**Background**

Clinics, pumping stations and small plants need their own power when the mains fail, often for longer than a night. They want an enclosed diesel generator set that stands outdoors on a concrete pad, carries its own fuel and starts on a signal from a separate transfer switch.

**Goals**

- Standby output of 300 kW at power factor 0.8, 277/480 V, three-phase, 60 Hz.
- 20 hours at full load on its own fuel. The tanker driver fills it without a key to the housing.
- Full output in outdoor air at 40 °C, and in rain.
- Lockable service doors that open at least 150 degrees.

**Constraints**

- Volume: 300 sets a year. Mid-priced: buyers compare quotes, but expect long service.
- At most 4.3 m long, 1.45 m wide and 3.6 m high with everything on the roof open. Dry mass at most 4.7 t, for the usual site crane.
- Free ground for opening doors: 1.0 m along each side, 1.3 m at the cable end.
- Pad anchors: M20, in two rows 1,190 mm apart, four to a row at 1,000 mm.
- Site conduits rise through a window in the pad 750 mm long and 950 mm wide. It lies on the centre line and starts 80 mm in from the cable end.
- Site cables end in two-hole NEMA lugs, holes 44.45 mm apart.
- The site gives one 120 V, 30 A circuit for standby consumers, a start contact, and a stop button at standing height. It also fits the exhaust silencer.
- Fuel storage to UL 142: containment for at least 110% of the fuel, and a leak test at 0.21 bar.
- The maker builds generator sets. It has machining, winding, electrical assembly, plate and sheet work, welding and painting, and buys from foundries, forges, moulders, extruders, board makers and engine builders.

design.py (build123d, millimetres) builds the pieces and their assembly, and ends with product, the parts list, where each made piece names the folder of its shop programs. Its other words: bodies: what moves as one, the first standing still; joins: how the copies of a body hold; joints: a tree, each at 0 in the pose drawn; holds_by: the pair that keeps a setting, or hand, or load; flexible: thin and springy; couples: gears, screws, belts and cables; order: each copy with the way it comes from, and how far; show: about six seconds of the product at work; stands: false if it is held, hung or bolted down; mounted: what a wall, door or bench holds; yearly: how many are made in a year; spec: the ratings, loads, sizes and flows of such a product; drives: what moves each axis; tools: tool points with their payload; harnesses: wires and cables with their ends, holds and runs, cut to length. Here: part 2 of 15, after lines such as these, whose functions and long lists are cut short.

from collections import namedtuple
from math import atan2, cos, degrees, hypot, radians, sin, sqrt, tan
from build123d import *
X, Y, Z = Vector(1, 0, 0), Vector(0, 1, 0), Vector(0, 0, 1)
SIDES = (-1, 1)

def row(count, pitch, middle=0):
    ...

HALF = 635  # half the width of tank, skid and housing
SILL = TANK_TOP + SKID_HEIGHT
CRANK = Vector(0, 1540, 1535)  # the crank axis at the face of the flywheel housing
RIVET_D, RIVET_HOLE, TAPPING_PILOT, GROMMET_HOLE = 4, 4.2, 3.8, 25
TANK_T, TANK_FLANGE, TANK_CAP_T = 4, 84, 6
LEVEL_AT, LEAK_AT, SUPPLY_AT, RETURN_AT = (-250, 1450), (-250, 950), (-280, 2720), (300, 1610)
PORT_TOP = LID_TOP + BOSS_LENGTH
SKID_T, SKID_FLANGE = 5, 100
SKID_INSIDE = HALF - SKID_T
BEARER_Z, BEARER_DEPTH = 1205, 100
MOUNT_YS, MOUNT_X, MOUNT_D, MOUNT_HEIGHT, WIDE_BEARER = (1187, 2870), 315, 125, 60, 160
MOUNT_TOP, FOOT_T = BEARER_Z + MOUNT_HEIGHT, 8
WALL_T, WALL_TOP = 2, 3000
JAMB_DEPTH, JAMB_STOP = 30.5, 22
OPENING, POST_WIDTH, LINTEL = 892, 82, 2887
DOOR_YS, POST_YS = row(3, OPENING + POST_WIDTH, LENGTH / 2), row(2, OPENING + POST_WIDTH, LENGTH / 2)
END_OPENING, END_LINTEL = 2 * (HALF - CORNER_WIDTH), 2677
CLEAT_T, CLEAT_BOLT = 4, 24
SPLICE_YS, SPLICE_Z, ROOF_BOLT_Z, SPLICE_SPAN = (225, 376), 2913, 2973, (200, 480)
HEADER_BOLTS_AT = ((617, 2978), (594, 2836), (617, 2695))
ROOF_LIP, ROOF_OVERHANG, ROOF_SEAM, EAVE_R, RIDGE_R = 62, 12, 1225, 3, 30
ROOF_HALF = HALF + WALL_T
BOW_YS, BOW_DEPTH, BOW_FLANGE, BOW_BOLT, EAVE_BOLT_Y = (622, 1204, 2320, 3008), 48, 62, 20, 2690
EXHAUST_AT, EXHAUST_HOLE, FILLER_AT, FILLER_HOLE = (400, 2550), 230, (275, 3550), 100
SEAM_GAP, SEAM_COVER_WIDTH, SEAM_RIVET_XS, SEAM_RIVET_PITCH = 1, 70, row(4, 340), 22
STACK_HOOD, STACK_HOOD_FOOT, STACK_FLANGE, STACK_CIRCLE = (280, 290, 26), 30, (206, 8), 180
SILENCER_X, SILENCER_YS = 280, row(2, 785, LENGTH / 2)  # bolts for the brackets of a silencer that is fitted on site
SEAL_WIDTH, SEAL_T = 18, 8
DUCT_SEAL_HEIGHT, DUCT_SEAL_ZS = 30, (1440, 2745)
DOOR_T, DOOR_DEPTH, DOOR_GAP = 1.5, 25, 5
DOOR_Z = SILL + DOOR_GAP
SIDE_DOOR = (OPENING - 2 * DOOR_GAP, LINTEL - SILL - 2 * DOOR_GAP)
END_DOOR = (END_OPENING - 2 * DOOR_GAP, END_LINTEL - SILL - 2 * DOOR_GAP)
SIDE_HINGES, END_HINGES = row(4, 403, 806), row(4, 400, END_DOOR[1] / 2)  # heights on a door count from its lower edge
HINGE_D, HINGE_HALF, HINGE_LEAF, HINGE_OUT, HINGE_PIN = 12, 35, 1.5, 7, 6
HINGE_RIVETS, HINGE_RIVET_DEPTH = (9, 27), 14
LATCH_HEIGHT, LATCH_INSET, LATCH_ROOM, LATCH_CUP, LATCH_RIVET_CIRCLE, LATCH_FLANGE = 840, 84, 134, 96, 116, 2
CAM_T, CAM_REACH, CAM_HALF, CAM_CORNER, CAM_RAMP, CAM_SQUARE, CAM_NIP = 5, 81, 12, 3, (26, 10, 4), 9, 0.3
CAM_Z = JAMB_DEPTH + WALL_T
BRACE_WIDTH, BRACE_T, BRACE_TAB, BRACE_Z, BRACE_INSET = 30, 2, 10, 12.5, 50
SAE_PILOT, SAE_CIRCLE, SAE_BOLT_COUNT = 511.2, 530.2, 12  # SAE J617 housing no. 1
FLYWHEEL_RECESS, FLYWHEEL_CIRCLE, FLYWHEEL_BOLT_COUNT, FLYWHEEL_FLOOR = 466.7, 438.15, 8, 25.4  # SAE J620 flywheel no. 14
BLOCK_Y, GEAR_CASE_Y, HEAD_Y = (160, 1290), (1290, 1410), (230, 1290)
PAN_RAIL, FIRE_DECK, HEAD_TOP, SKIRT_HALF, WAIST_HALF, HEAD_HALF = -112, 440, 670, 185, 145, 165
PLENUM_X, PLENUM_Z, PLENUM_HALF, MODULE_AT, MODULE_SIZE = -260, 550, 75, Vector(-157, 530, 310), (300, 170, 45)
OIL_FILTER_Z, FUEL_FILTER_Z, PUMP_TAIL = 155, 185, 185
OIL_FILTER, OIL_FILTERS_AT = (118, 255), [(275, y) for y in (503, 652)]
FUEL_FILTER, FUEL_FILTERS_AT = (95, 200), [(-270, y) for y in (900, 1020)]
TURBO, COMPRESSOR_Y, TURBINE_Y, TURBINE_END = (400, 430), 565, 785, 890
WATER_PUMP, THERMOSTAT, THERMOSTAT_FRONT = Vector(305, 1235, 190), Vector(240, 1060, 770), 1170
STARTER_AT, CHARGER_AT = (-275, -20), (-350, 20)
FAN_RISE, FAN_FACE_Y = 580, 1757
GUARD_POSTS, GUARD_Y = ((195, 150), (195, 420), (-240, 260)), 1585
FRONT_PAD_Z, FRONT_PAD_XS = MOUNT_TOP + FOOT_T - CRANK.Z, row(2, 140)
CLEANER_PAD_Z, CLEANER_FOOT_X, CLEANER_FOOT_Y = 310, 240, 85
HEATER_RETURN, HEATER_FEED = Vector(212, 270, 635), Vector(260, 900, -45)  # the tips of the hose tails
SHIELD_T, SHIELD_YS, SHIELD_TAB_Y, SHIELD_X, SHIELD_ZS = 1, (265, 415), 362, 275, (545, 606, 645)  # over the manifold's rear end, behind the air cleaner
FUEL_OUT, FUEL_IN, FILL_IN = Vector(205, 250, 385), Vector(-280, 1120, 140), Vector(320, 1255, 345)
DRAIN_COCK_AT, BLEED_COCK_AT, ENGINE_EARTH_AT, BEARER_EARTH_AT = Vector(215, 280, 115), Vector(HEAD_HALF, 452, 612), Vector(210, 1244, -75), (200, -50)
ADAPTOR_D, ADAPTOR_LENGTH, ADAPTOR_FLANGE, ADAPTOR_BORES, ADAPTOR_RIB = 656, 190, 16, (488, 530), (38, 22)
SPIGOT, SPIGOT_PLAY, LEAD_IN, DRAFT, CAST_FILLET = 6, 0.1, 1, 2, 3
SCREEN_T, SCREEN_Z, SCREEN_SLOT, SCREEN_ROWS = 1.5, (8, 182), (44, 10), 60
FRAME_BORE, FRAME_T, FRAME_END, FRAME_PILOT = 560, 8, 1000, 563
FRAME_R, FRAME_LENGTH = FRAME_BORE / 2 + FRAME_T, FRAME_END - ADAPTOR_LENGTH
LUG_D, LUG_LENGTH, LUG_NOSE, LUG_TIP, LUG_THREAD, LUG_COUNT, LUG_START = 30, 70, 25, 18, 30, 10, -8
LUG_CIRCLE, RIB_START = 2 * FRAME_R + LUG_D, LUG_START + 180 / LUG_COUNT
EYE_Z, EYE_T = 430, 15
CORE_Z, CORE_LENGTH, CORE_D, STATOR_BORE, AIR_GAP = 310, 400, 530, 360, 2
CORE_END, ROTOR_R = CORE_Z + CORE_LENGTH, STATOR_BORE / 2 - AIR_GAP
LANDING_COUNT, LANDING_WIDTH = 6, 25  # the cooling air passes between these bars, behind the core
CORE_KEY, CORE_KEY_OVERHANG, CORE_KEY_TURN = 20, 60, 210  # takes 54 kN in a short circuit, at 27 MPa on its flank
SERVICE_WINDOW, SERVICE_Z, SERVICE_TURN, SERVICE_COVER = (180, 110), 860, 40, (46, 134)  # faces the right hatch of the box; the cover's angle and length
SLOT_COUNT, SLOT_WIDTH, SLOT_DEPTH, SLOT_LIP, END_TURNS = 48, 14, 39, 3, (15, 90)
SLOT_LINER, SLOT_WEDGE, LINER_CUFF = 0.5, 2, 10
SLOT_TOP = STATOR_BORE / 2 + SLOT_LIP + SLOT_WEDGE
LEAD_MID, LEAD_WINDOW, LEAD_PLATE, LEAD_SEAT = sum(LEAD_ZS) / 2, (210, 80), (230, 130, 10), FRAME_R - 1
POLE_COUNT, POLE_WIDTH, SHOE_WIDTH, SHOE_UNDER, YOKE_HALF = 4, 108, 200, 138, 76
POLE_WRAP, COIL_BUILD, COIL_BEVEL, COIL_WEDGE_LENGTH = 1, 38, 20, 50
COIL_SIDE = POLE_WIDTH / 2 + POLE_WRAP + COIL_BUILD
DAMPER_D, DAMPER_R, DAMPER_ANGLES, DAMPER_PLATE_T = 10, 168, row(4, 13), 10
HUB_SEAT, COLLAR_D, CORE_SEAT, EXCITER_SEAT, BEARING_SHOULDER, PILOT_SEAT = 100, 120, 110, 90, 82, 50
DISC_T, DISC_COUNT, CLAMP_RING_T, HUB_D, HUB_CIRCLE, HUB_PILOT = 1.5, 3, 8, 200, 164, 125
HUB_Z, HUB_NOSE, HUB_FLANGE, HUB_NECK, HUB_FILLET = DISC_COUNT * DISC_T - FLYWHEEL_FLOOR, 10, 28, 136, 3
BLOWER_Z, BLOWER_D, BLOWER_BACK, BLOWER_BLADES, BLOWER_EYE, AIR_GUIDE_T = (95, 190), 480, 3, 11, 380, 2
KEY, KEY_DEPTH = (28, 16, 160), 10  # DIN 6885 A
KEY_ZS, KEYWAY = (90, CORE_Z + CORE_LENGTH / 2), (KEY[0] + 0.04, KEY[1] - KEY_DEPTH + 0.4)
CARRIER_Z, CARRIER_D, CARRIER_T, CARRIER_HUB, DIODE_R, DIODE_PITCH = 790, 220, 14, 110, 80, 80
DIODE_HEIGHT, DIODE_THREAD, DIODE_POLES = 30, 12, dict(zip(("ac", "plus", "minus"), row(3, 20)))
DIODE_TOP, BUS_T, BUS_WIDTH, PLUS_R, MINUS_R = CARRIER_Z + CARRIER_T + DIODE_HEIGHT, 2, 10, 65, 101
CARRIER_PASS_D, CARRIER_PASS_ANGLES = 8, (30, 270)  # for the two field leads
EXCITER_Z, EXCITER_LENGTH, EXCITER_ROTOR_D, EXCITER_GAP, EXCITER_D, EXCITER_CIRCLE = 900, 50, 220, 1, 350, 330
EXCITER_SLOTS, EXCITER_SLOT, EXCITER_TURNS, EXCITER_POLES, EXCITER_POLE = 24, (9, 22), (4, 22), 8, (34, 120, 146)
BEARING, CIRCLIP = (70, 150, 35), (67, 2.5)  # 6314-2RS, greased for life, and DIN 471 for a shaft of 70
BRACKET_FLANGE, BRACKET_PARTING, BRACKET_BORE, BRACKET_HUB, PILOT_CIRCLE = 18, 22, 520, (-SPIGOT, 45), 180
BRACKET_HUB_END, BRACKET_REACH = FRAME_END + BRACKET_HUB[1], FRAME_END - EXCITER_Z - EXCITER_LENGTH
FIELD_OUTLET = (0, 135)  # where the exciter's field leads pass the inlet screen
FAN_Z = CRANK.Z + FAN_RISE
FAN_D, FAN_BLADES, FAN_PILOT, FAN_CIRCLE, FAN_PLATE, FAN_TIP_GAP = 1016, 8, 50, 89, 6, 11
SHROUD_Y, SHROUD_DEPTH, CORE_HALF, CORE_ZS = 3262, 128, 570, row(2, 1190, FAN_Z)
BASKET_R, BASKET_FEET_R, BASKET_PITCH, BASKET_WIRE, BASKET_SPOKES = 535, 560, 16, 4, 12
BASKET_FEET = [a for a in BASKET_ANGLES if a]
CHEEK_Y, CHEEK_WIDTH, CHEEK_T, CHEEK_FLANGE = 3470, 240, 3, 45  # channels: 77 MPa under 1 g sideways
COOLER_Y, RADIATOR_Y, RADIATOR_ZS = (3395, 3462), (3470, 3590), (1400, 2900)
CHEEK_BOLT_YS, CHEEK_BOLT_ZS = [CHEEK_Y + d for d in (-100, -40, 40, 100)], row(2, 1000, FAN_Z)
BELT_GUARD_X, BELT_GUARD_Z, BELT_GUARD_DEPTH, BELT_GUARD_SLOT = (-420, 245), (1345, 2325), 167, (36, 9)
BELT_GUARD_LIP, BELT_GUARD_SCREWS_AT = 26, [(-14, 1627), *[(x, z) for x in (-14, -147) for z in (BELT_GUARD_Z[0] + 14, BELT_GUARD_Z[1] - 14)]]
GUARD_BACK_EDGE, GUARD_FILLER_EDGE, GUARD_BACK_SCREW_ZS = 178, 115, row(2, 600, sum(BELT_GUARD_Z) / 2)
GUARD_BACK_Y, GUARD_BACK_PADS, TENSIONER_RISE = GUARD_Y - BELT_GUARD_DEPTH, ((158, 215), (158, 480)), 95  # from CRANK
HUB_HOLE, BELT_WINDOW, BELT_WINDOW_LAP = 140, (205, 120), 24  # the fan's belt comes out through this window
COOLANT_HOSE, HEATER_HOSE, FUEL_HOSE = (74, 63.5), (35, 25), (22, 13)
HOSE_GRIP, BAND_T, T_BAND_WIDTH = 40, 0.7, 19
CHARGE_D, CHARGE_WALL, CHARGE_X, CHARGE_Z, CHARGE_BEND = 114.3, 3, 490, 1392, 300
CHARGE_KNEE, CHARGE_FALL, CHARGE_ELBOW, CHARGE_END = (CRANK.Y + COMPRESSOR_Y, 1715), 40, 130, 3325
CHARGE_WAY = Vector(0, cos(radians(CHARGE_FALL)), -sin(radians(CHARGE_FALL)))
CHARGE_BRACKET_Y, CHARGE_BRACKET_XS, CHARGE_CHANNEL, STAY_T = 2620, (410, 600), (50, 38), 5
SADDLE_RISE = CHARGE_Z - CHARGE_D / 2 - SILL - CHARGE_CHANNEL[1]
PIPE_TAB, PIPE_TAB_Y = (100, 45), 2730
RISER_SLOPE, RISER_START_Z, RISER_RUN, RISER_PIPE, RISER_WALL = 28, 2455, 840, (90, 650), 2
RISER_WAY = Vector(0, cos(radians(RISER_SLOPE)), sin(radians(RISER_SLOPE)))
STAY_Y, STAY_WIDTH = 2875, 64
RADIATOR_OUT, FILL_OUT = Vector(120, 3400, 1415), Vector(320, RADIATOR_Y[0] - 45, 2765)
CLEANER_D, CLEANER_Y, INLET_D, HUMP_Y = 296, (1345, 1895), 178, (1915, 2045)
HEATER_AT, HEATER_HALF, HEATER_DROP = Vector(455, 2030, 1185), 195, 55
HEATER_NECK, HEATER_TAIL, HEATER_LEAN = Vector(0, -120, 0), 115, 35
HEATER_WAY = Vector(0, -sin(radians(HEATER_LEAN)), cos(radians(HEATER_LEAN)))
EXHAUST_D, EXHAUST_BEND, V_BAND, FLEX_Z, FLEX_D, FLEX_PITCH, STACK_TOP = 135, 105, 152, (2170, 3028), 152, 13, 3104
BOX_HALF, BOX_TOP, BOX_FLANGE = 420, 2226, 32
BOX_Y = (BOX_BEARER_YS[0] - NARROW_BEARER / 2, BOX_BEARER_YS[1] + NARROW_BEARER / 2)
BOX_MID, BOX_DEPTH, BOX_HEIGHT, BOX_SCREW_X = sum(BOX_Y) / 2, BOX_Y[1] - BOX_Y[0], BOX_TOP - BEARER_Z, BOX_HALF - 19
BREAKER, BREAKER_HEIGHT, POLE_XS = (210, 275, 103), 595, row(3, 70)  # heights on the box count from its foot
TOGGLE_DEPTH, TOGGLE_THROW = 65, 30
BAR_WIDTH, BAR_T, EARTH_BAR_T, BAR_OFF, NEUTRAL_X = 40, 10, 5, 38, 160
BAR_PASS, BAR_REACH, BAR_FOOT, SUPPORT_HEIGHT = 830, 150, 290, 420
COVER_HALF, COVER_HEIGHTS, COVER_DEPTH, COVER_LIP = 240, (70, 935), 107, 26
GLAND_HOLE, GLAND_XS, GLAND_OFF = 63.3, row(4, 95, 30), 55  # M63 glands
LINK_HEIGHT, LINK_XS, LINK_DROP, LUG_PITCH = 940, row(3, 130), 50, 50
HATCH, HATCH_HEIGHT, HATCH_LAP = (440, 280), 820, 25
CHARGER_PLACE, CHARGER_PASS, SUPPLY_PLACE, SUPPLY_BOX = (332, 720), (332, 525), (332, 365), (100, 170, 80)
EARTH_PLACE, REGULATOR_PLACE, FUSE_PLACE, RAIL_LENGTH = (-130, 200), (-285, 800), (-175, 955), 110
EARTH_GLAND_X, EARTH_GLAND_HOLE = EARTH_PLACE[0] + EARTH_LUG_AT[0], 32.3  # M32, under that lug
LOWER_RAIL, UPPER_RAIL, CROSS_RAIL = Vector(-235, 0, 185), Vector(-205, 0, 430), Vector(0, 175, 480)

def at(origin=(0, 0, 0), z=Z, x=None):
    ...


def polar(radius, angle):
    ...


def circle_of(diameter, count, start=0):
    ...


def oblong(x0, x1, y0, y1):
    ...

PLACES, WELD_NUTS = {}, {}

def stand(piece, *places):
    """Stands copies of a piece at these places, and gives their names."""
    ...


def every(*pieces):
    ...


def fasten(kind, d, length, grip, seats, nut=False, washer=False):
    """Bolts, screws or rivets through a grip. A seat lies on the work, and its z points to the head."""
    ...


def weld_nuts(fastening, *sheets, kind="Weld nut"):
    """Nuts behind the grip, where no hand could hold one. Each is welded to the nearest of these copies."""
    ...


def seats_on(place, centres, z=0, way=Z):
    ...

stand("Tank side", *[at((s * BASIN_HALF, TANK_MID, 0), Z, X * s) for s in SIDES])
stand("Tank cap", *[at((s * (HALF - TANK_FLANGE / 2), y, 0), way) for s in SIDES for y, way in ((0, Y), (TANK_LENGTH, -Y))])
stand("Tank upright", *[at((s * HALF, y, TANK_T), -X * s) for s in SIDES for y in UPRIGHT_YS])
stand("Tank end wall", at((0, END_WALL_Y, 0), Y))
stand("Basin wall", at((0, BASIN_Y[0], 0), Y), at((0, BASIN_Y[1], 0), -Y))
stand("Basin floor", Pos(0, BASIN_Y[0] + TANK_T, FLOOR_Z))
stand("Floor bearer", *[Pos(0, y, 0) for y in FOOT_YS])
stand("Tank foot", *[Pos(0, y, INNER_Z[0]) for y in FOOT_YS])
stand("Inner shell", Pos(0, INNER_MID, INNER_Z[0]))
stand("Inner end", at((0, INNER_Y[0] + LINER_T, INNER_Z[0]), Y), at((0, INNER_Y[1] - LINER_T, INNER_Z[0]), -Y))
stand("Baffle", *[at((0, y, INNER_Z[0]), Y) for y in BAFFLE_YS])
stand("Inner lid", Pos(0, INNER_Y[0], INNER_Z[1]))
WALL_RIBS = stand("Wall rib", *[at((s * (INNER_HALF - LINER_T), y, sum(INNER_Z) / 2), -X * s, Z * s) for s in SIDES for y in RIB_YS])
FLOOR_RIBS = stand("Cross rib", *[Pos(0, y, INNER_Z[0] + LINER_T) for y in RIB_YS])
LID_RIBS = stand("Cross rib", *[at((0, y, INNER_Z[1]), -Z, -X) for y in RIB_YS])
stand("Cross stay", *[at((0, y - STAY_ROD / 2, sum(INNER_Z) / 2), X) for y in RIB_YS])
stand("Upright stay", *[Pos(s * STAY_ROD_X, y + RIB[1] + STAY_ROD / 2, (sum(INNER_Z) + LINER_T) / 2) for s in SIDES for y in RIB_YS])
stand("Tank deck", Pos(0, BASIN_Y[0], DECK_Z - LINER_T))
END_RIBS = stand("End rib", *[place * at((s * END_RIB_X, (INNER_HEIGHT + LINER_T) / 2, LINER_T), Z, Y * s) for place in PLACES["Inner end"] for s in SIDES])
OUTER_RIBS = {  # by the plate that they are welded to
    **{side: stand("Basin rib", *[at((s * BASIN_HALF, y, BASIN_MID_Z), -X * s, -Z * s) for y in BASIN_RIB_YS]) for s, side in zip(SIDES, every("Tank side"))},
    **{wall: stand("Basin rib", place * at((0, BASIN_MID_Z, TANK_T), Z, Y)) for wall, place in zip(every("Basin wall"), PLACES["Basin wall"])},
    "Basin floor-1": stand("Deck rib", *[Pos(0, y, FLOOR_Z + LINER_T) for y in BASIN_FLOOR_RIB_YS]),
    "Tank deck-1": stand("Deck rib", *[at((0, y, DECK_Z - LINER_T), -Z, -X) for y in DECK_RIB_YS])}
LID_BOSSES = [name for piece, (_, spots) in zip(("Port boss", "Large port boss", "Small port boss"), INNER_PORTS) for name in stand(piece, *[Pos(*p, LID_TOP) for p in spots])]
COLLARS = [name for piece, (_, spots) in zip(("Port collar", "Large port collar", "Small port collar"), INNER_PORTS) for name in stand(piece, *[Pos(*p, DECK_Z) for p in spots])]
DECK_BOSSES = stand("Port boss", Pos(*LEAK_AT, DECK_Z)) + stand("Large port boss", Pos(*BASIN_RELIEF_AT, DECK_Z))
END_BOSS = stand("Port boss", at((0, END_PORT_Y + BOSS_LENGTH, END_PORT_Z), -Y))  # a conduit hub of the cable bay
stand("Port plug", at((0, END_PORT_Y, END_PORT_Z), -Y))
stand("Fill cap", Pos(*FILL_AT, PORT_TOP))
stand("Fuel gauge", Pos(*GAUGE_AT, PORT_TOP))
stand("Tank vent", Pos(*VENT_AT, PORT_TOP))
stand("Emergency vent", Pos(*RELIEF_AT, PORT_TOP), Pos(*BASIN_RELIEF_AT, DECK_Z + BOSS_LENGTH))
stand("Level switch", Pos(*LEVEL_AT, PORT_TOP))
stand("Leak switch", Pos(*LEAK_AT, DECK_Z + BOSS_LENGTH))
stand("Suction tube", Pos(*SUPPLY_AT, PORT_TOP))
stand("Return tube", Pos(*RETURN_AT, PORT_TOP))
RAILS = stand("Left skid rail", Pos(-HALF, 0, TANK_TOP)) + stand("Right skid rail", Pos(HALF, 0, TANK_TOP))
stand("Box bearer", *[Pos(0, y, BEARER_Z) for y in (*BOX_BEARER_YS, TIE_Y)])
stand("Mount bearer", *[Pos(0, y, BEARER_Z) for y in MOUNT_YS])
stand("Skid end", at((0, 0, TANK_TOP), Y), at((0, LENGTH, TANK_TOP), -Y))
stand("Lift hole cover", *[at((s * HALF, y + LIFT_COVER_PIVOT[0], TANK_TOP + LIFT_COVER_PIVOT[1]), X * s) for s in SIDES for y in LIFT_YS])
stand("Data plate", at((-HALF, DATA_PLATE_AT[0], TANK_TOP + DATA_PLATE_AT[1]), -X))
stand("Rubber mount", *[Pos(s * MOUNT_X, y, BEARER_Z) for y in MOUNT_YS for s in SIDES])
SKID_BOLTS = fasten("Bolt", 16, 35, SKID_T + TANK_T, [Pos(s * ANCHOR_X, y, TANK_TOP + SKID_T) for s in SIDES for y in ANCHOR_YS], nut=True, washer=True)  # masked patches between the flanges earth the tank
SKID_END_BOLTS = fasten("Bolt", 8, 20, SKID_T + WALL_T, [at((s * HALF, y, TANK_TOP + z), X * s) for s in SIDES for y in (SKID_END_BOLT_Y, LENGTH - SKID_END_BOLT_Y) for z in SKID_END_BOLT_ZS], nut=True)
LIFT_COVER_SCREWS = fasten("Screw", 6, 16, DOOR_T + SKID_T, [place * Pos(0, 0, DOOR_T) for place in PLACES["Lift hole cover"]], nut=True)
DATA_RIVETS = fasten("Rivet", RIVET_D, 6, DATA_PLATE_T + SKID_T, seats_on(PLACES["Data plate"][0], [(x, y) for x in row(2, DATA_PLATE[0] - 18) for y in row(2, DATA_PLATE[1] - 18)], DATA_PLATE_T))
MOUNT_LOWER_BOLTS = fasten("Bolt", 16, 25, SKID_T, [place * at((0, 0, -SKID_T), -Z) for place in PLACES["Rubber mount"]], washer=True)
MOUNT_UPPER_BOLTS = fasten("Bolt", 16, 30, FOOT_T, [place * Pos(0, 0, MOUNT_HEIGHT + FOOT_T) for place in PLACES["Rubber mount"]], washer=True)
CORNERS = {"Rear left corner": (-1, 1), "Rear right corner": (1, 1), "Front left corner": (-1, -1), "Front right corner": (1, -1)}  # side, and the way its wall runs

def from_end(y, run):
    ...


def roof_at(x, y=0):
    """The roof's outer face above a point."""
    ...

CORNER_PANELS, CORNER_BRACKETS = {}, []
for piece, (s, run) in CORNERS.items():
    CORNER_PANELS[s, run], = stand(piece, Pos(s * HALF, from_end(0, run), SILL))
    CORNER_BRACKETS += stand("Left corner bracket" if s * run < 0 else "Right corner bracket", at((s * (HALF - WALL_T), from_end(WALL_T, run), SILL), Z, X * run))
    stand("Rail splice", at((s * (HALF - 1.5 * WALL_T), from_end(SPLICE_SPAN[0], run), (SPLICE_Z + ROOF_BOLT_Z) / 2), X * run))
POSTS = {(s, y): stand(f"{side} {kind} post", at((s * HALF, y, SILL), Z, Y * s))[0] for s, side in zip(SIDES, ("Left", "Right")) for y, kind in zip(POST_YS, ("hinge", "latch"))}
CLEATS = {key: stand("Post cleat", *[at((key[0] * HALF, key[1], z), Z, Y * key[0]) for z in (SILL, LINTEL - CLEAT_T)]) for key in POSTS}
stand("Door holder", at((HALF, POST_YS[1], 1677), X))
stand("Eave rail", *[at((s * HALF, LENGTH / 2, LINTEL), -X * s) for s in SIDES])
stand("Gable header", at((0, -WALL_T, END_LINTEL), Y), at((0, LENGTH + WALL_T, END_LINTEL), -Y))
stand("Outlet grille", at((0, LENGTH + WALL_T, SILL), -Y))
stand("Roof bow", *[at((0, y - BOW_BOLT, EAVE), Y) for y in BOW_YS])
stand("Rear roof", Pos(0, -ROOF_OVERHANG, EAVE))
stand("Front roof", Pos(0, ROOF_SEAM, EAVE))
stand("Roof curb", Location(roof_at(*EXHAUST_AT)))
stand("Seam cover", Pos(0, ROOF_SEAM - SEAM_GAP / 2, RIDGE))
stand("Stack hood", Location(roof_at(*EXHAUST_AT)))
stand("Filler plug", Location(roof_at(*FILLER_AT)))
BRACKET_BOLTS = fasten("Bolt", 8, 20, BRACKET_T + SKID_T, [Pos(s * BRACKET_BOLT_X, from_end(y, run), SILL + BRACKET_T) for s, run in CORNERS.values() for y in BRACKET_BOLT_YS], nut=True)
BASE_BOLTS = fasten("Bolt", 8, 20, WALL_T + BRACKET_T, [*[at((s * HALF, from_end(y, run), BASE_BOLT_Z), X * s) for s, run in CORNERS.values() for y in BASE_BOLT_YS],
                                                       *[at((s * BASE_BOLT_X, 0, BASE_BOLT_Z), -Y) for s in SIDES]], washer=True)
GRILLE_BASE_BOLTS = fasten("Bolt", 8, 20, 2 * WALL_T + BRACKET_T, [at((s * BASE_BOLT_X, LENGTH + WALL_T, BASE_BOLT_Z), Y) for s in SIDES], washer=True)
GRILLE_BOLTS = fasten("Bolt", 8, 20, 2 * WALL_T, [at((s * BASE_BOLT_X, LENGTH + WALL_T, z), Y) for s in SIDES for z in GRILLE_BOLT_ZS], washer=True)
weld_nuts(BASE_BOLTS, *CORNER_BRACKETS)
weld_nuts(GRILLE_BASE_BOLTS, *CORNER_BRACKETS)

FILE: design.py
weld_nuts(GRILLE_BOLTS, *CORNER_PANELS.values())
POST_FOOT_BOLTS = fasten("Bolt", 8, 20, CLEAT_T + SKID_T, [Pos(s * (HALF - CLEAT_BOLT), y, SILL + CLEAT_T) for s, y in POSTS], nut=True)
POST_HEAD_BOLTS = fasten("Bolt", 8, 20, CLEAT_T + WALL_T, [at((s * (HALF - CLEAT_BOLT), y, LINTEL - CLEAT_T), -Z) for s, y in POSTS], nut=True)
SPLICE_BOLTS = fasten("Bolt", 8, 20, 2 * WALL_T, [at((s * HALF, from_end(y, run), SPLICE_Z), X * s) for s, run in CORNERS.values() for y in SPLICE_YS], nut=True, washer=True)
HEADER_BOLTS = fasten("Bolt", 8, 20, 2 * WALL_T, [at((s * x, from_end(-WALL_T, run), z), -Y * run) for s, run in CORNERS.values() for x, z in HEADER_BOLTS_AT], nut=True, washer=True)
ROOF_BOLTS = fasten("Bolt", 8, 20, 3 * WALL_T, [at((s * ROOF_HALF, y, ROOF_BOLT_Z), X * s) for s in SIDES for y in (*BOW_YS, *[from_end(y, run) for y in SPLICE_YS for run in SIDES])], nut=True, washer=True)
EAVE_BOLTS = fasten("Bolt", 8, 20, 2 * WALL_T, [at((s * ROOF_HALF, EAVE_BOLT_Y, ROOF_BOLT_Z), X * s) for s in SIDES], nut=True, washer=True)
SILENCER_BOLTS = fasten("Bolt", 8, 20, WALL_T, [Location(roof_at(SILENCER_X, y)) for y in SILENCER_YS], nut=True, washer=True)
SEAM_RIVETS = fasten("Rivet", RIVET_D, 6, 3 * WALL_T, [Location(roof_at(x, y).offset(WALL_T)) for x in SEAM_RIVET_XS for y in row(2, SEAM_RIVET_PITCH, ROOF_SEAM - SEAM_GAP / 2)])
HOOD_FOOT_SCREWS = fasten("Tapping screw", 4.8, 13, WALL_T, seats_on(PLACES["Stack hood"][0], oblong(*row(2, STACK_HOOD[0] + STACK_HOOD_FOOT), *row(2, 200)), WALL_T))
STACK_BOLTS = fasten("Bolt", 8, 12, WALL_T, seats_on(PLACES["Stack hood"][0], circle_of(STACK_CIRCLE, 3, 90), STACK_HOOD[2]))
HOLDER_RIVETS = fasten("Rivet", RIVET_D, 3.5, DOOR_T + WALL_T, seats_on(PLACES["Door holder"][0], [(x, 0) for x in row(2, 44)], DOOR_T))

# ---- Doors. A door's z points inward; hand is 1 where, seen from outside, its hinges are on the left.
Door = namedtuple("Door", "name leaf place hand pivot latch_at pins sockets braces housing handle cam jamb_rivets leaf_rivets latch_rivets cam_screw")
HANDS = {1: "Left", -1: "Right"}


def brace_lean(size):
    return degrees(atan2(size[0] - 2 * BRACE_INSET, size[1] - 2 * DOOR_T))


def hang(name, piece, place, hand, size, hinge_heights, brace):
    width, height = size
    pivots = [place * Pos(hand * (width + DOOR_GAP) / 2, h, -HINGE_OUT) for h in hinge_heights]
    latch = place * Pos(-hand * (width / 2 - LATCH_INSET), LATCH_HEIGHT) * Rot(0, 0, 90 + 90 * hand)
    leaf_face, rivet_z = DOOR_GAP / 2 - HINGE_LEAF, HINGE_OUT + HINGE_RIVET_DEPTH
    return Door(
        name, stand(piece, place)[0], place, hand, pivots[0].position, latch.position,
        stand(f"{HANDS[hand]} hinge pin", *pivots), stand(f"{HANDS[hand]} hinge socket", *pivots),
        stand(brace, *[place * Pos(0, height / 2, BRACE_Z + BRACE_T) * Rot(0, turn, 0) for turn in (180, 0)]),
        stand("Latch housing", latch)[0], stand("Latch handle", latch)[0], stand("Latch cam", latch * Pos(0, 0, CAM_Z))[0],
        fasten("Rivet", RIVET_D, 3.5, HINGE_LEAF + WALL_T, [p * at((hand * leaf_face, -y, rivet_z), -X * hand) for p in pivots for y in HINGE_RIVETS]),
        fasten("Rivet", RIVET_D, 3, HINGE_LEAF + DOOR_T, [p * at((-hand * leaf_face, y, rivet_z), X * hand) for p in pivots for y in HINGE_RIVETS]),
        fasten("Rivet", RIVET_D, 3.5, LATCH_FLANGE + DOOR_T, seats_on(latch, circle_of(LATCH_RIVET_CIRCLE, 4, 45), -LATCH_FLANGE, -Z)),
        fasten("Screw", 6, 12, CAM_NIP, [latch * Pos(0, 0, CAM_Z + CAM_T)]))


DOORS = [hang("end door", "End door", at((0, 0, DOOR_Z), Y), 1, END_DOOR, END_HINGES, "End door brace")]
SEALS = list(zip(stand("End jamb seal", *[DOORS[0].place * Pos(-s * (END_OPENING / 2 - JAMB_STOP + SEAL_WIDTH / 2), -DOOR_GAP, JAMB_DEPTH - SEAL_T) for s in SIDES]), [CORNER_PANELS[s, 1] for s in SIDES]))
SEALS += [(stand("End head seal", DOORS[0].place * Pos(0, END_LINTEL - DOOR_Z, JAMB_DEPTH - SEAL_T))[0], "Gable header-1")]
for s, side, eave_rail in zip(SIDES, ("left", "right"), every("Eave rail")):
    jambs = [CORNER_PANELS[s, 1], *[POSTS[s, y] for y in POST_YS], CORNER_PANELS[s, -1]]
    for k, (bay, kind, hand) in enumerate((("rear", "plain", s), ("middle", "louvre", s), ("front", "louvre", -s))):
        place = at((s * HALF, DOOR_YS[k], DOOR_Z), -X * s)
        DOORS.append(hang(f"{side} {bay} door", f"{HANDS[hand]} hung {kind} door", place, hand, SIDE_DOOR, SIDE_HINGES, "Side door brace"))
        SEALS += zip(stand("Side jamb seal", *[place * Pos(-s * e * (OPENING / 2 - JAMB_STOP + SEAL_WIDTH / 2), -DOOR_GAP, JAMB_DEPTH - SEAL_T) for e in SIDES]), jambs[k:k + 2])
        SEALS += [(stand("Side head seal", place * Pos(0, LINTEL - DOOR_Z, JAMB_DEPTH - SEAL_T))[0], eave_rail)]
JAMB_RIVETS = [door.jamb_rivets for door in DOORS]

# ---- Engine
ENGINE = Pos(CRANK)
ENGINE_CASTINGS = ("Engine", "Cylinder head", "Flywheel housing", "Oil pan", "Gear case", "Water pump", "Rocker cover", "Exhaust manifold", "Turbo core", "Turbo compressor", "Compressor elbow", "Intake manifold")
for piece in (*ENGINE_CASTINGS, "Crankshaft", "Engine module", "Fan belt", "Charger belt"):
    stand(piece, ENGINE)
stand("Oil filter", *seats_on(ENGINE, OIL_FILTERS_AT, OIL_FILTER_Z))
stand("Fuel filter", *seats_on(ENGINE, FUEL_FILTERS_AT, FUEL_FILTER_Z))
stand("Starter", ENGINE * at((STARTER_AT[0], BLOCK_Y[0], STARTER_AT[1]), Y))
for piece in ("Charging alternator", "Charger pulley"):
    stand(piece, ENGINE * at((CHARGER_AT[0], 0, CHARGER_AT[1]), Y))
stand("Fan hub", ENGINE * at((0, 0, FAN_RISE), Y))
stand("Drain cock", ENGINE * at(DRAIN_COCK_AT, X), ENGINE * at(BLEED_COCK_AT, X, Z))
SPEED_WAY = Vector(-sin(radians(35)), 0, cos(radians(35)))
SENSORS = {"oil": stand("Pressure sensor", ENGINE * at((-WAIST_HALF, 775, 345), -X))[0], "boost": stand("Pressure sensor", ENGINE * at((UPPER_RAIL.X, 795, PLENUM_Z - PLENUM_HALF), -Z))[0],
           "coolant": stand("Temperature sensor", ENGINE * at((-90, HEAD_Y[0], 580), -Y))[0], "speed": stand("Speed pickup", ENGINE * at(Y * 100 + SPEED_WAY * 295, SPEED_WAY))[0],
           "level": stand("Coolant level switch", at((385, RADIATOR_Y[0], 2820), -Y))[0]}
stand("Heater thermostat", ENGINE * Pos(HEATER_RETURN + (0, 68, 20)))
stand("Manifold shield", ENGINE)
SHIELD_BOLTS = fasten("Bolt", 6, 16, SHIELD_T, [ENGINE * at((HEAD_HALF + SHIELD_T, y, SHIELD_ZS[2] - 13), X) for y in row(2, 30, (SHIELD_TAB_Y + SHIELD_YS[1]) / 2)])
ENGINE_EARTH_BOLT = fasten("Bolt", 8, 20, 0, [ENGINE * at(ENGINE_EARTH_AT, X)])
BEARER_EARTH_BOLT = fasten("Bolt", 8, 20, SKID_T, [at((BEARER_EARTH_AT[0], MOUNT_YS[1] - WIDE_BEARER / 2, BEARER_Z + BEARER_EARTH_AT[1]), -Y)], nut=True)
stand("Engine support", Pos(0, MOUNT_YS[1], MOUNT_TOP))
SUPPORT_BOLTS = fasten("Bolt", 16, 40, FOOT_T, [at((x, MOUNT_YS[1], MOUNT_TOP), -Z) for x in FRONT_PAD_XS], washer=True)

# ---- Alternator
ALTERNATOR = at(CRANK, -Y)


def on_axis(z=0, turn=0):
    return ALTERNATOR * Pos(0, 0, z) * Rot(0, 0, turn)


for piece, z in (("Adaptor", 0), ("Stator frame", ADAPTOR_LENGTH), ("Stator core", CORE_Z), ("Stator winding", CORE_Z), ("Rotor shaft", 0), ("Rotor core", CORE_Z), ("Drive hub", HUB_Z),
                 ("Disc clamp ring", -FLYWHEEL_FLOOR - CLAMP_RING_T), ("Rotor fan", BLOWER_Z[0]), ("Diode carrier", CARRIER_Z), ("Exciter armature", EXCITER_Z), ("Armature winding", EXCITER_Z),
                 ("Exciter stator", EXCITER_Z), ("End bracket", FRAME_END), ("Bearing inner ring", FRAME_END), ("Bearing outer ring", FRAME_END), ("Pilot stator", BRACKET_HUB_END),
                 ("Pilot rotor", BRACKET_HUB_END), ("Lifting eye", EYE_Z), ("Air guide", ADAPTOR_LENGTH + SPIGOT), ("Inlet screen", FRAME_END + BRACKET_FLANGE),
                 ("Circlip", FRAME_END + BEARING[2]), ("Plus ring", DIODE_TOP), ("Minus ring", DIODE_TOP)):
    stand(piece, on_axis(z))
stand("Flex disc", *[on_axis(k * DISC_T - FLYWHEEL_FLOOR) for k in range(DISC_COUNT)])
FRONT_LUGS, REAR_LUGS = circle_of(LUG_CIRCLE, LUG_COUNT, LUG_START), circle_of(LUG_CIRCLE, 4, 45)
stand("Frame lug", *seats_on(ALTERNATOR, FRONT_LUGS, ADAPTOR_LENGTH), *seats_on(ALTERNATOR, REAR_LUGS, FRAME_END, -Z))
stand("Alternator foot", *[at((0, MOUNT_YS[0], MOUNT_TOP), Z, X * s) for s in SIDES])
stand("Coupling screen", *[on_axis(sum(SCREEN_Z) / 2, RIB_START + turn) for turn in (0, 180)])
stand("Shaft key", *[on_axis(z) * at((0, seat / 2 - KEY_DEPTH, 0), Y) for z, seat in zip(KEY_ZS, (HUB_SEAT, CORE_SEAT))])
stand("Landing bar", *[on_axis(CORE_Z, 360 * k / LANDING_COUNT) for k in range(LANDING_COUNT)])
stand("Core key", on_axis(CORE_Z, CORE_KEY_TURN))
stand("Service cover", on_axis(SERVICE_Z, SERVICE_TURN))
stand("Bearing O ring", on_axis(FRAME_END + BEARING[2] / 2))
stand("Armature liner", *[on_axis(EXCITER_Z, 360 * k / EXCITER_SLOTS) * Pos(EXCITER_ROTOR_D / 2 - SLOT_LIP, 0) for k in range(EXCITER_SLOTS)])
for piece in ("Slot liner", "Slot wedge"):
    stand(piece, *[on_axis(CORE_Z - LINER_CUFF, 360 * k / SLOT_COUNT) * Pos(SLOT_TOP, 0) for k in range(SLOT_COUNT)])
stand("Lead plate", on_axis(LEAD_MID) * at((0, LEAD_SEAT, 0), Y))
stand("Lead skirt", *[PLACES["Lead plate"][0] * Rot(0, 0, turn) for turn in (0, 180)])
for piece in ("Pole insulation", "Field coil", "Coil support"):
    stand(piece, *[on_axis(CORE_Z + CORE_LENGTH / 2, 360 * k / POLE_COUNT) * at(z=Y) for k in range(POLE_COUNT)])
stand("Coil wedge", *[on_axis(z, 360 * k / POLE_COUNT) * Pos(COIL_SIDE, COIL_SIDE) for z in row(2, 180, CORE_Z + (CORE_LENGTH - COIL_WEDGE_LENGTH) / 2) for k in range(POLE_COUNT)])
DAMPER_SPOTS = [polar(DAMPER_R, 360 * k / POLE_COUNT + a) for k in range(POLE_COUNT) for a in DAMPER_ANGLES]
CARRIER_PASSES = [polar(r, a) for r, a in zip((PLUS_R, MINUS_R), CARRIER_PASS_ANGLES)]
stand("Damper bar", *seats_on(ALTERNATOR, DAMPER_SPOTS, CORE_Z - DAMPER_PLATE_T))
stand("Damper plate", on_axis(CORE_Z - DAMPER_PLATE_T), on_axis(CORE_END))
stand("Surge suppressor", on_axis(DIODE_TOP + BUS_T, 65) * Pos(0, (PLUS_R + MINUS_R) / 2))
for piece in ("Exciter pole wrap", "Exciter coil"):
    stand(piece, *[on_axis(EXCITER_Z + EXCITER_LENGTH / 2, 360 * k / EXCITER_POLES) * at(z=Y) for k in range(EXCITER_POLES)])
stand("Diode module", *[on_axis(CARRIER_Z + CARRIER_T, 120 * k) * Pos(0, DIODE_R) for k in range(3)])
HOUSING_BOLTS = fasten("Bolt", 10, 35, ADAPTOR_FLANGE, seats_on(ALTERNATOR, circle_of(SAE_CIRCLE, SAE_BOLT_COUNT, 15), ADAPTOR_FLANGE))
DISC_BOLTS = fasten("Bolt", 12, 25, DISC_COUNT * DISC_T, seats_on(ALTERNATOR, circle_of(FLYWHEEL_CIRCLE, FLYWHEEL_BOLT_COUNT), HUB_Z))
HUB_BOLTS = fasten("Bolt", 16, 35, CLAMP_RING_T + DISC_COUNT * DISC_T, seats_on(ALTERNATOR, circle_of(HUB_CIRCLE, 8, 22.5), -FLYWHEEL_FLOOR - CLAMP_RING_T, -Z))
ADAPTOR_BOLTS = fasten("Bolt", 12, 40, ADAPTOR_FLANGE, seats_on(ALTERNATOR, FRONT_LUGS, ADAPTOR_LENGTH - ADAPTOR_FLANGE, -Z))
END_BRACKET_BOLTS = fasten("Bolt", 12, 40, BRACKET_FLANGE, seats_on(ALTERNATOR, REAR_LUGS, FRAME_END + BRACKET_FLANGE))
EXCITER_BOLTS = fasten("Bolt", 8, 70, EXCITER_LENGTH, seats_on(ALTERNATOR, circle_of(EXCITER_CIRCLE, 4, 45), EXCITER_Z, -Z))
PILOT_BOLTS = fasten("Bolt", 8, 20, 6, seats_on(ALTERNATOR, circle_of(PILOT_CIRCLE, 4, 45), BRACKET_HUB_END + 6))
# The rectifier's screws have hexagon heads, for a ratchet through the service window.
DIODE_SCREWS = fasten("Bolt", 5, 20, 6, [seat for place in PLACES["Diode module"] for seat in seats_on(place, [(x, 0) for x in row(2, DIODE_PITCH)], 6)], washer=True)
PHASE_SCREWS = fasten("Bolt", 5, 10, 0, [place * Pos(DIODE_POLES["ac"], 0, DIODE_HEIGHT) for place in PLACES["Diode module"]])
PLUS_SCREWS, MINUS_SCREWS = [fasten("Bolt", 5, 10, BUS_T, [place * Pos(DIODE_POLES[pole], 0, DIODE_HEIGHT + BUS_T) for place in PLACES["Diode module"]]) for pole in ("plus", "minus")]
SUPPRESSOR_SCREWS = fasten("Bolt", 3, 8, 1 + BUS_T, seats_on(PLACES["Surge suppressor"][0], [(0, y) for y in row(2, MINUS_R - PLUS_R)], 1), nut=True)
AIR_GUIDE_SCREWS = fasten("Screw", 5, 12, AIR_GUIDE_T, seats_on(PLACES["Air guide"][0], circle_of(546, 5, RIB_START), AIR_GUIDE_T))
INLET_SCREWS = fasten("Screw", 5, 10, SCREEN_T, seats_on(PLACES["Inlet screen"][0], circle_of(544, 4), SCREEN_T))
stand("Grommet", PLACES["Inlet screen"][0] * Pos(*FIELD_OUTLET, SCREEN_T / 2))
LEAD_PLATE_BOLTS = fasten("Bolt", 6, 16, LEAD_PLATE[2], seats_on(PLACES["Lead plate"][0], [(x, y) for x in row(2, 28) for y in row(2, 106)], LEAD_PLATE[2]))
SERVICE_SCREWS = fasten("Bolt", 5, 10, SCREEN_T, [PLACES["Service cover"][0] * Rot(0, 0, a) * at((FRAME_R + SCREEN_T, 0, 0), X) for a in row(2, SERVICE_COVER[0] - 5)])
SCREEN_SCREWS = fasten("Screw", 5, 12, SCREEN_T, [place * Rot(0, 0, 90 + s * 180 / LUG_COUNT) * at((ADAPTOR_D / 2 + SCREEN_T, 0, s * 79), X) for place in PLACES["Coupling screen"] for s in SIDES])
SCREEN_BOLTS = fasten("Bolt", 6, 16, 2 * SCREEN_T, [PLACES["Coupling screen"][0] * at((s * (ADAPTOR_D / 2 + 15), SCREEN_T, z), Y) for s in SIDES for z in row(2, 120)], nut=True)

# ---- Cooling
SHROUD = at((0, SHROUD_Y, FAN_Z), Y)
stand("Fan shroud", SHROUD)
stand("Fan ring", SHROUD * Pos(0, 0, DOOR_T))
stand("Fan guard", *[at((0, SHROUD_Y, FAN_Z), -Y, X * s) for s in SIDES])
stand("Fan", at((0, CRANK.Y + FAN_FACE_Y, FAN_Z), Y))
stand("Radiator cheek", *[at((s * CORE_HALF, CHEEK_Y, SILL), X * s) for s in SIDES])
stand("Charge cooler", Pos(0, COOLER_Y[0], 0))
stand("Radiator", Pos(0, RADIATOR_Y[0], 0))
stand("Belt guard", at((0, CRANK.Y + GUARD_Y, 0), -Y))
stand("Belt guard back", Pos(BELT_GUARD_X[0], CRANK.Y + GUARD_BACK_Y, 0))
stand("Belt guard filler", at((0, CRANK.Y + GUARD_BACK_Y, CRANK.Z), Y))
stand("Belt window cover", at((0, CRANK.Y + GUARD_Y + DOOR_T, FAN_Z), -Y))
stand("Belt guard side", at((BELT_GUARD_X[1], CRANK.Y + GUARD_Y, 0), X))
DUCT_SEALS = [*stand("End jamb seal", *[at((s * (END_OPENING - JAMB_STOP) / 2, RADIATOR_Y[1], RADIATOR_ZS[0] + 10), Y) for s in SIDES]),
              *stand("Duct seal", *[at((0, RADIATOR_Y[1], z), Y) for z in DUCT_SEAL_ZS])]  # they keep the hot air from coming back

FAN_BOLTS = fasten("Bolt", 10, 25, FAN_PLATE, seats_on(PLACES["Fan"][0], circle_of(FAN_CIRCLE, 6), FAN_PLATE))
BASKET_BOLTS = fasten("Bolt", 8, 20, 3 + DOOR_T, [seat for half in PLACES["Fan guard"] for seat in seats_on(half, [polar(BASKET_FEET_R, a) for a in BASKET_FEET], 3)], washer=True)
weld_nuts(BASKET_BOLTS, "Fan shroud-1", kind="Flange weld nut")
CHEEK_FOOT_BOLTS = fasten("Bolt", 10, 25, CHEEK_T + SKID_T, [Pos(s * (CORE_HALF - 19), y, SILL + CHEEK_T) for s in SIDES for y in row(2, 170, CHEEK_Y)], nut=True)


def cheek_seats(ys):
    return [at((s * (CORE_HALF + CHEEK_T), y, z), X * s) for s in SIDES for y in ys for z in CHEEK_BOLT_ZS]


SHROUD_BOLTS = fasten("Bolt", 8, 20, CHEEK_T + DOOR_T, cheek_seats(CHEEK_BOLT_YS[:1]), nut=True)
COOLER_BOLTS = fasten("Bolt", 8, 20, CHEEK_T, cheek_seats(CHEEK_BOLT_YS[1:2]))
RADIATOR_BOLTS = fasten("Bolt", 8, 20, CHEEK_T, cheek_seats(CHEEK_BOLT_YS[2:]))
BELT_GUARD_BOLTS = fasten("Bolt", 8, 20, DOOR_T, [at(CRANK + (x, GUARD_Y, z), Y) for x, z in GUARD_POSTS], washer=True)
BELT_GUARD_SCREWS = fasten("Tapping screw", 4.8, 13, DOOR_T, seats_on(PLACES["Belt guard side"][0], BELT_GUARD_SCREWS_AT, DOOR_T))
GUARD_BACK_SCREWS = fasten("Tapping screw", 4.8, 13, DOOR_T, [PLACES["Belt guard back"][0] * at((-DOOR_T, BELT_GUARD_LIP - 10, z), -X) for z in GUARD_BACK_SCREW_ZS])
GUARD_PAD_BOLTS = fasten("Bolt", 8, 20, 2 * DOOR_T, [at(CRANK + (x, GUARD_BACK_Y + DOOR_T, z), Y) for x, z in GUARD_BACK_PADS])
BELT_WINDOW_SCREWS = fasten("Tapping screw", 4.8, 13, DOOR_T, seats_on(PLACES["Belt window cover"][0], [(140, z) for z in row(2, BELT_WINDOW[1] + BELT_WINDOW_LAP)], 0, -Z))

# ---- Intake, charge air and exhaust
TURBO_AXIS = at((TURBO[0], 0, CRANK.Z + TURBO[1]), Y)
for piece in ("Air cleaner", "Air cleaner lid", "Air filter element"):
    stand(piece, TURBO_AXIS * Pos(0, 0, CLEANER_Y[0]))
stand("Cleaner bracket", ENGINE * Pos(CLEANER_FOOT_X, CLEANER_FOOT_Y, CLEANER_PAD_Z))
CLEANER_PAD_BOLTS = fasten("Bolt", 10, 25, STAY_T, seats_on(PLACES["Cleaner bracket"][0], [(-110, y) for y in row(2, 60)], STAY_T))
CLEANER_BOLTS = fasten("Bolt", 8, 20, STAY_T, [at(CRANK + (CLEANER_FOOT_X - STAY_T, y, TURBO[1]), -X) for y in row(2, 60, CLEANER_FOOT_Y)], washer=True)
stand("Exhaust elbow", Pos(TURBO[0], CRANK.Y + TURBINE_END, CRANK.Z + TURBO[1]))
stand("Exhaust flex", Pos(*EXHAUST_AT, FLEX_Z[0]))
stand("V band clamp", TURBO_AXIS * Pos(0, 0, CRANK.Y + TURBINE_END))
for piece in ("Rain cap collar", "Rain cap flap"):
    stand(piece, Pos(*EXHAUST_AT, STACK_TOP))


def charge_line(s):
    knee = Vector(s * CHARGE_X, *CHARGE_KNEE)
    return [knee + CHARGE_WAY * (CHARGE_ELBOW + 20), knee + CHARGE_WAY * ((CHARGE_Z - knee.Z) / CHARGE_WAY.Z), Vector(s * CHARGE_X, CHARGE_END - 20, CHARGE_Z)]


CLAMPED = []  # clamp, hose, and what the hose sits on


def clamp(hose, on, end, inward, outside, kind="Hose clamp", inset=10):
    CLAMPED.append((stand(f"{kind} {outside:g}", at(end + inward.normalized() * inset, inward))[0], hose, on))


stand("Charge pipe", *[Pos(charge_line(s)[0]) for s in SIDES])
for s, tube, elbow in zip(SIDES, every("Charge pipe"), ("Intake manifold-1", "Compressor elbow-1")):
    line = charge_line(s)
    for end, way, stub in ((line[0], -CHARGE_WAY, elbow), (line[-1], Y, "Charge cooler-1")):
        hose, = stand("Charge hose", at(end - way * HOSE_GRIP, way))
        clamp(hose, tube, end - way * HOSE_GRIP, way, 125, "T bolt clamp", 6)
        clamp(hose, stub, end + way * (20 + HOSE_GRIP), -way, 125, "T bolt clamp", 6)
stand("Hump hose", TURBO_AXIS * Pos(0, 0, HUMP_Y[0]))
for y, inward, stub in zip(HUMP_Y, (Y, -Y), ("Air cleaner-1", "Turbo compressor-1")):
    clamp("Hump hose-1", stub, TURBO_AXIS.position + Y * y, inward, 192)

# ---- Coolant and fuel
RISER_FOOT = Vector(THERMOSTAT.X, CRANK.Y + THERMOSTAT.Y, RISER_START_Z)
RISER_HEAD = RISER_FOOT + RISER_WAY * RISER_RUN
RADIATOR_IN = Vector(RISER_HEAD.X, RADIATOR_Y[0] - 55, RISER_HEAD.Z)
PUMP_IN, HEATER_OUT = CRANK + WATER_PUMP - Z * PUMP_TAIL, HEATER_AT + HEATER_NECK + HEATER_WAY * HEATER_TAIL
Hose = namedtuple("Hose", "size bend ends line")
HOSES = {  # each line runs from the tip of one tail to the tip of the other
    "Thermostat hose": Hose(COOLANT_HOSE, 70, ("Cylinder head-1", "Riser pipe-1"), [CRANK + THERMOSTAT, RISER_FOOT, RISER_FOOT + RISER_WAY * RISER_PIPE[0]]),
    "Top hose": Hose(COOLANT_HOSE, 200, ("Riser pipe-1", "Radiator-1"), [RISER_FOOT + RISER_WAY * RISER_PIPE[1], RISER_HEAD, RADIATOR_IN]),
    "Bottom hose": Hose(COOLANT_HOSE, 60, ("Water pump-1", "Radiator-1"), [PUMP_IN, PUMP_IN - Z * 75, (300, 2960, 1408), (295, 3150, 1400), RADIATOR_OUT - Z * 80, RADIATOR_OUT]),
    "Fill hose": Hose(HEATER_HOSE, 200, ("Water pump-1", "Radiator-1"), [CRANK + FILL_IN, CRANK + FILL_IN + Z * 130, (320, 2755, 2200), (320, 2790, 2370), (320, 2990, 2580), (320, 3230, FILL_OUT.Z), FILL_OUT]),
    "Heater outlet hose": Hose(HEATER_HOSE, (250, 500, 150, 100, 55), ("Block heater-1", "Cylinder head-1"),
                               [HEATER_OUT, HEATER_OUT + HEATER_WAY * 80, (380, 1700, 1550), (335, 1690, 1740), (HEATER_RETURN.X, 1728, 1840), CRANK + HEATER_RETURN - Y * 82, CRANK + HEATER_RETURN]),
    "Heater inlet hose": Hose(HEATER_HOSE, 55, ("Block heater-1", "Engine-1"), [HEATER_AT + Y * HEATER_HALF, HEATER_AT + Y * (HEATER_HALF + 60), (330, 2380, 1300), CRANK + HEATER_FEED + X * 70, CRANK + HEATER_FEED]),
    "Fuel supply hose": Hose(FUEL_HOSE, 200, ("Suction tube-1", "Engine-1"), [(*SUPPLY_AT, PORT_TOP + 80), (*SUPPLY_AT, 1200), CRANK + FUEL_IN - Z * 220, CRANK + FUEL_IN]),
    "Fuel return hose": Hose(FUEL_HOSE, 120, ("Return tube-1", "Cylinder head-1"), [(*RETURN_AT, PORT_TOP + 80), (*RETURN_AT, 1200), (305, 1708, 1450), (275, 1755, 1650), CRANK + FUEL_OUT - Z * 120, CRANK + FUEL_OUT]),
}


def hose_line(piece):
    line = [Vector(p) for p in HOSES[piece].line]
    return [line[0] + (line[0] - line[1]).normalized() * (HOSE_GRIP - 5), *line[1:-1], line[-1] + (line[-1] - line[-2]).normalized() * (HOSE_GRIP - 5)]


for piece, run in HOSES.items():
    line = hose_line(piece)
    hose, = stand(piece, Pos(line[0]))
    clamp(hose, run.ends[0], line[0], line[1] - line[0], run.size[0])
    clamp(hose, run.ends[1], line[-1], line[-2] - line[-1], run.size[0])
stand("Riser pipe", at(RISER_FOOT + RISER_WAY * RISER_PIPE[0], RISER_WAY))
STAY_HEAD = RISER_FOOT + RISER_WAY * ((STAY_Y - RISER_FOOT.Y) / RISER_WAY.Y)
STAY_FOOT = Vector(STAY_HEAD.X - COOLANT_HOSE[1] / 2 - STAY_T, STAY_Y, CRANK.Z + 640)
stand("Riser stay", at(STAY_FOOT, X))
STAY_BOLTS = fasten("Bolt", 10, 25, STAY_T, seats_on(PLACES["Riser stay"][0], [(0, 20), (0, 55)], STAY_T))
stand("Pipe bracket", *[at((0, CHARGE_BRACKET_Y, SILL), Z, X * s) for s in SIDES])
stand("Pipe saddle", *[Pos(s * CHARGE_X, CHARGE_BRACKET_Y, CHARGE_Z) for s in SIDES])
stand("Pipe tab", Pos(CHARGE_X, PIPE_TAB_Y, CHARGE_Z + CHARGE_D / 2))


def u_bolt(piece, d, place, saddle=0):
    """A U-bolt round a pipe that lies along the place's y, with its two nuts behind the stay."""
    return stand(piece, place)[0], stand("Nut M8", *seats_on(place, [(s * (d / 2 + 4), 0) for s in SIDES], -d / 2 - saddle - STAY_T, -Z))


U_BOLTS = [*[u_bolt("Charge pipe U bolt", CHARGE_D, place, SADDLE_RISE) for place in PLACES["Pipe saddle"]], u_bolt("Riser U bolt", COOLANT_HOSE[1], at(STAY_HEAD, X, RISER_WAY.cross(X)))]
stand("Block heater", Pos(HEATER_AT))
stand("Heater bracket", Pos(SKID_INSIDE, HEATER_AT.Y, HEATER_AT.Z - HEATER_DROP))
HEATER_BOLTS = fasten("Bolt", 8, 20, TANK_T, [at(HEATER_AT + (0, y, -HEATER_DROP - TANK_T), -Z) for y in row(2, 70)])

# ---- Junction box. On its rear and front panels z points to the rear, and y up from the foot.
BOX_REAR, BOX_FRONT = at((0, BOX_Y[0] - WALL_T, BEARER_Z), -Y), at((0, BOX_Y[1], BEARER_Z), -Y)
stand("Box side", *[at((s * BOX_HALF, BOX_MID, BEARER_Z), -X * s) for s in SIDES])
stand("Box rear", BOX_REAR * Pos(0, 0, -WALL_T))
stand("Box front", BOX_FRONT * Pos(0, 0, -WALL_T))
stand("Box lid", at((0, BOX_MID, BOX_TOP + WALL_T), -Z))
stand("Box floor", Pos(0, 0, BEARER_Z))
FLOOR_PASS, = stand("Grommet", Pos(*LEAK_AT, BEARER_Z + WALL_T / 2))
stand("Breaker", BOX_REAR * Pos(0, BREAKER_HEIGHT))
stand("Breaker toggle", BOX_REAR * Pos(0, BREAKER_HEIGHT, TOGGLE_DEPTH) * Rot(-TOGGLE_THROW / 2, 0, 0))
stand("Bar plate", BOX_REAR * Pos(0, BAR_PASS))
stand("Phase barrier", *[BOX_REAR * Pos((a + b) / 2, BREAKER_HEIGHT + BREAKER[1] / 2) for a, b in zip(POLE_XS, POLE_XS[1:])])
stand("Current transformer", *[BOX_REAR * Pos(x, BAR_PASS) for x in POLE_XS])
stand("Line bar", *[BOX_REAR * Pos(x, BAR_PASS) for x in POLE_XS])
stand("Neutral bar", BOX_REAR * Pos(NEUTRAL_X, BAR_PASS))
stand("Load bar", *[BOX_REAR * Pos(x, BAR_FOOT, BAR_OFF) for x in POLE_XS])
stand("Bar support", BOX_REAR * Pos(0, SUPPORT_HEIGHT))
stand("Earth bar", BOX_REAR * Pos(*EARTH_PLACE))
stand("Earth strap", PLACES["Earth bar"][0])
stand("Breaker cover", BOX_REAR * at((0, 0, COVER_DEPTH), -Z, -X))
stand("Gland plate", BOX_REAR * at((0, COVER_HEIGHTS[0], 0), Y, X))
stand("Gland blank", *[BOX_REAR * at((x, COVER_HEIGHTS[0] + WALL_T, GLAND_OFF), Y) for x in GLAND_XS])
stand("Earth gland blank", BOX_REAR * at((EARTH_GLAND_X, COVER_HEIGHTS[0] + WALL_T, GLAND_OFF), Y))
stand("Battery charger", BOX_REAR * Pos(*CHARGER_PLACE))
stand("Link block", BOX_FRONT * Pos(0, LINK_HEIGHT))
stand("Winding link", *[BOX_FRONT * Pos(x, LINK_HEIGHT, BAR_OFF) for x in LINK_XS])
stand("Star bar", BOX_REAR * at((NEUTRAL_X, BAR_PASS + BAR_T / 2, -BAR_REACH), Y, X))
stand("Box hatch", *[at((s * BOX_HALF, BOX_MID, BEARER_Z + HATCH_HEIGHT), X * s) for s in SIDES])
stand("Supply box", BOX_REAR * Pos(*SUPPLY_PLACE))
FUSE_RAIL = BOX_REAR * at((*FUSE_PLACE, -WALL_T), -Z, Y)
stand("Fuse holder", *[FUSE_RAIL * Pos(x, 0, 7.5) for x in row(3, 18)])
CHARGER_GROMMET, = stand("Grommet", BOX_REAR * Pos(*CHARGER_PASS, -WALL_T / 2))
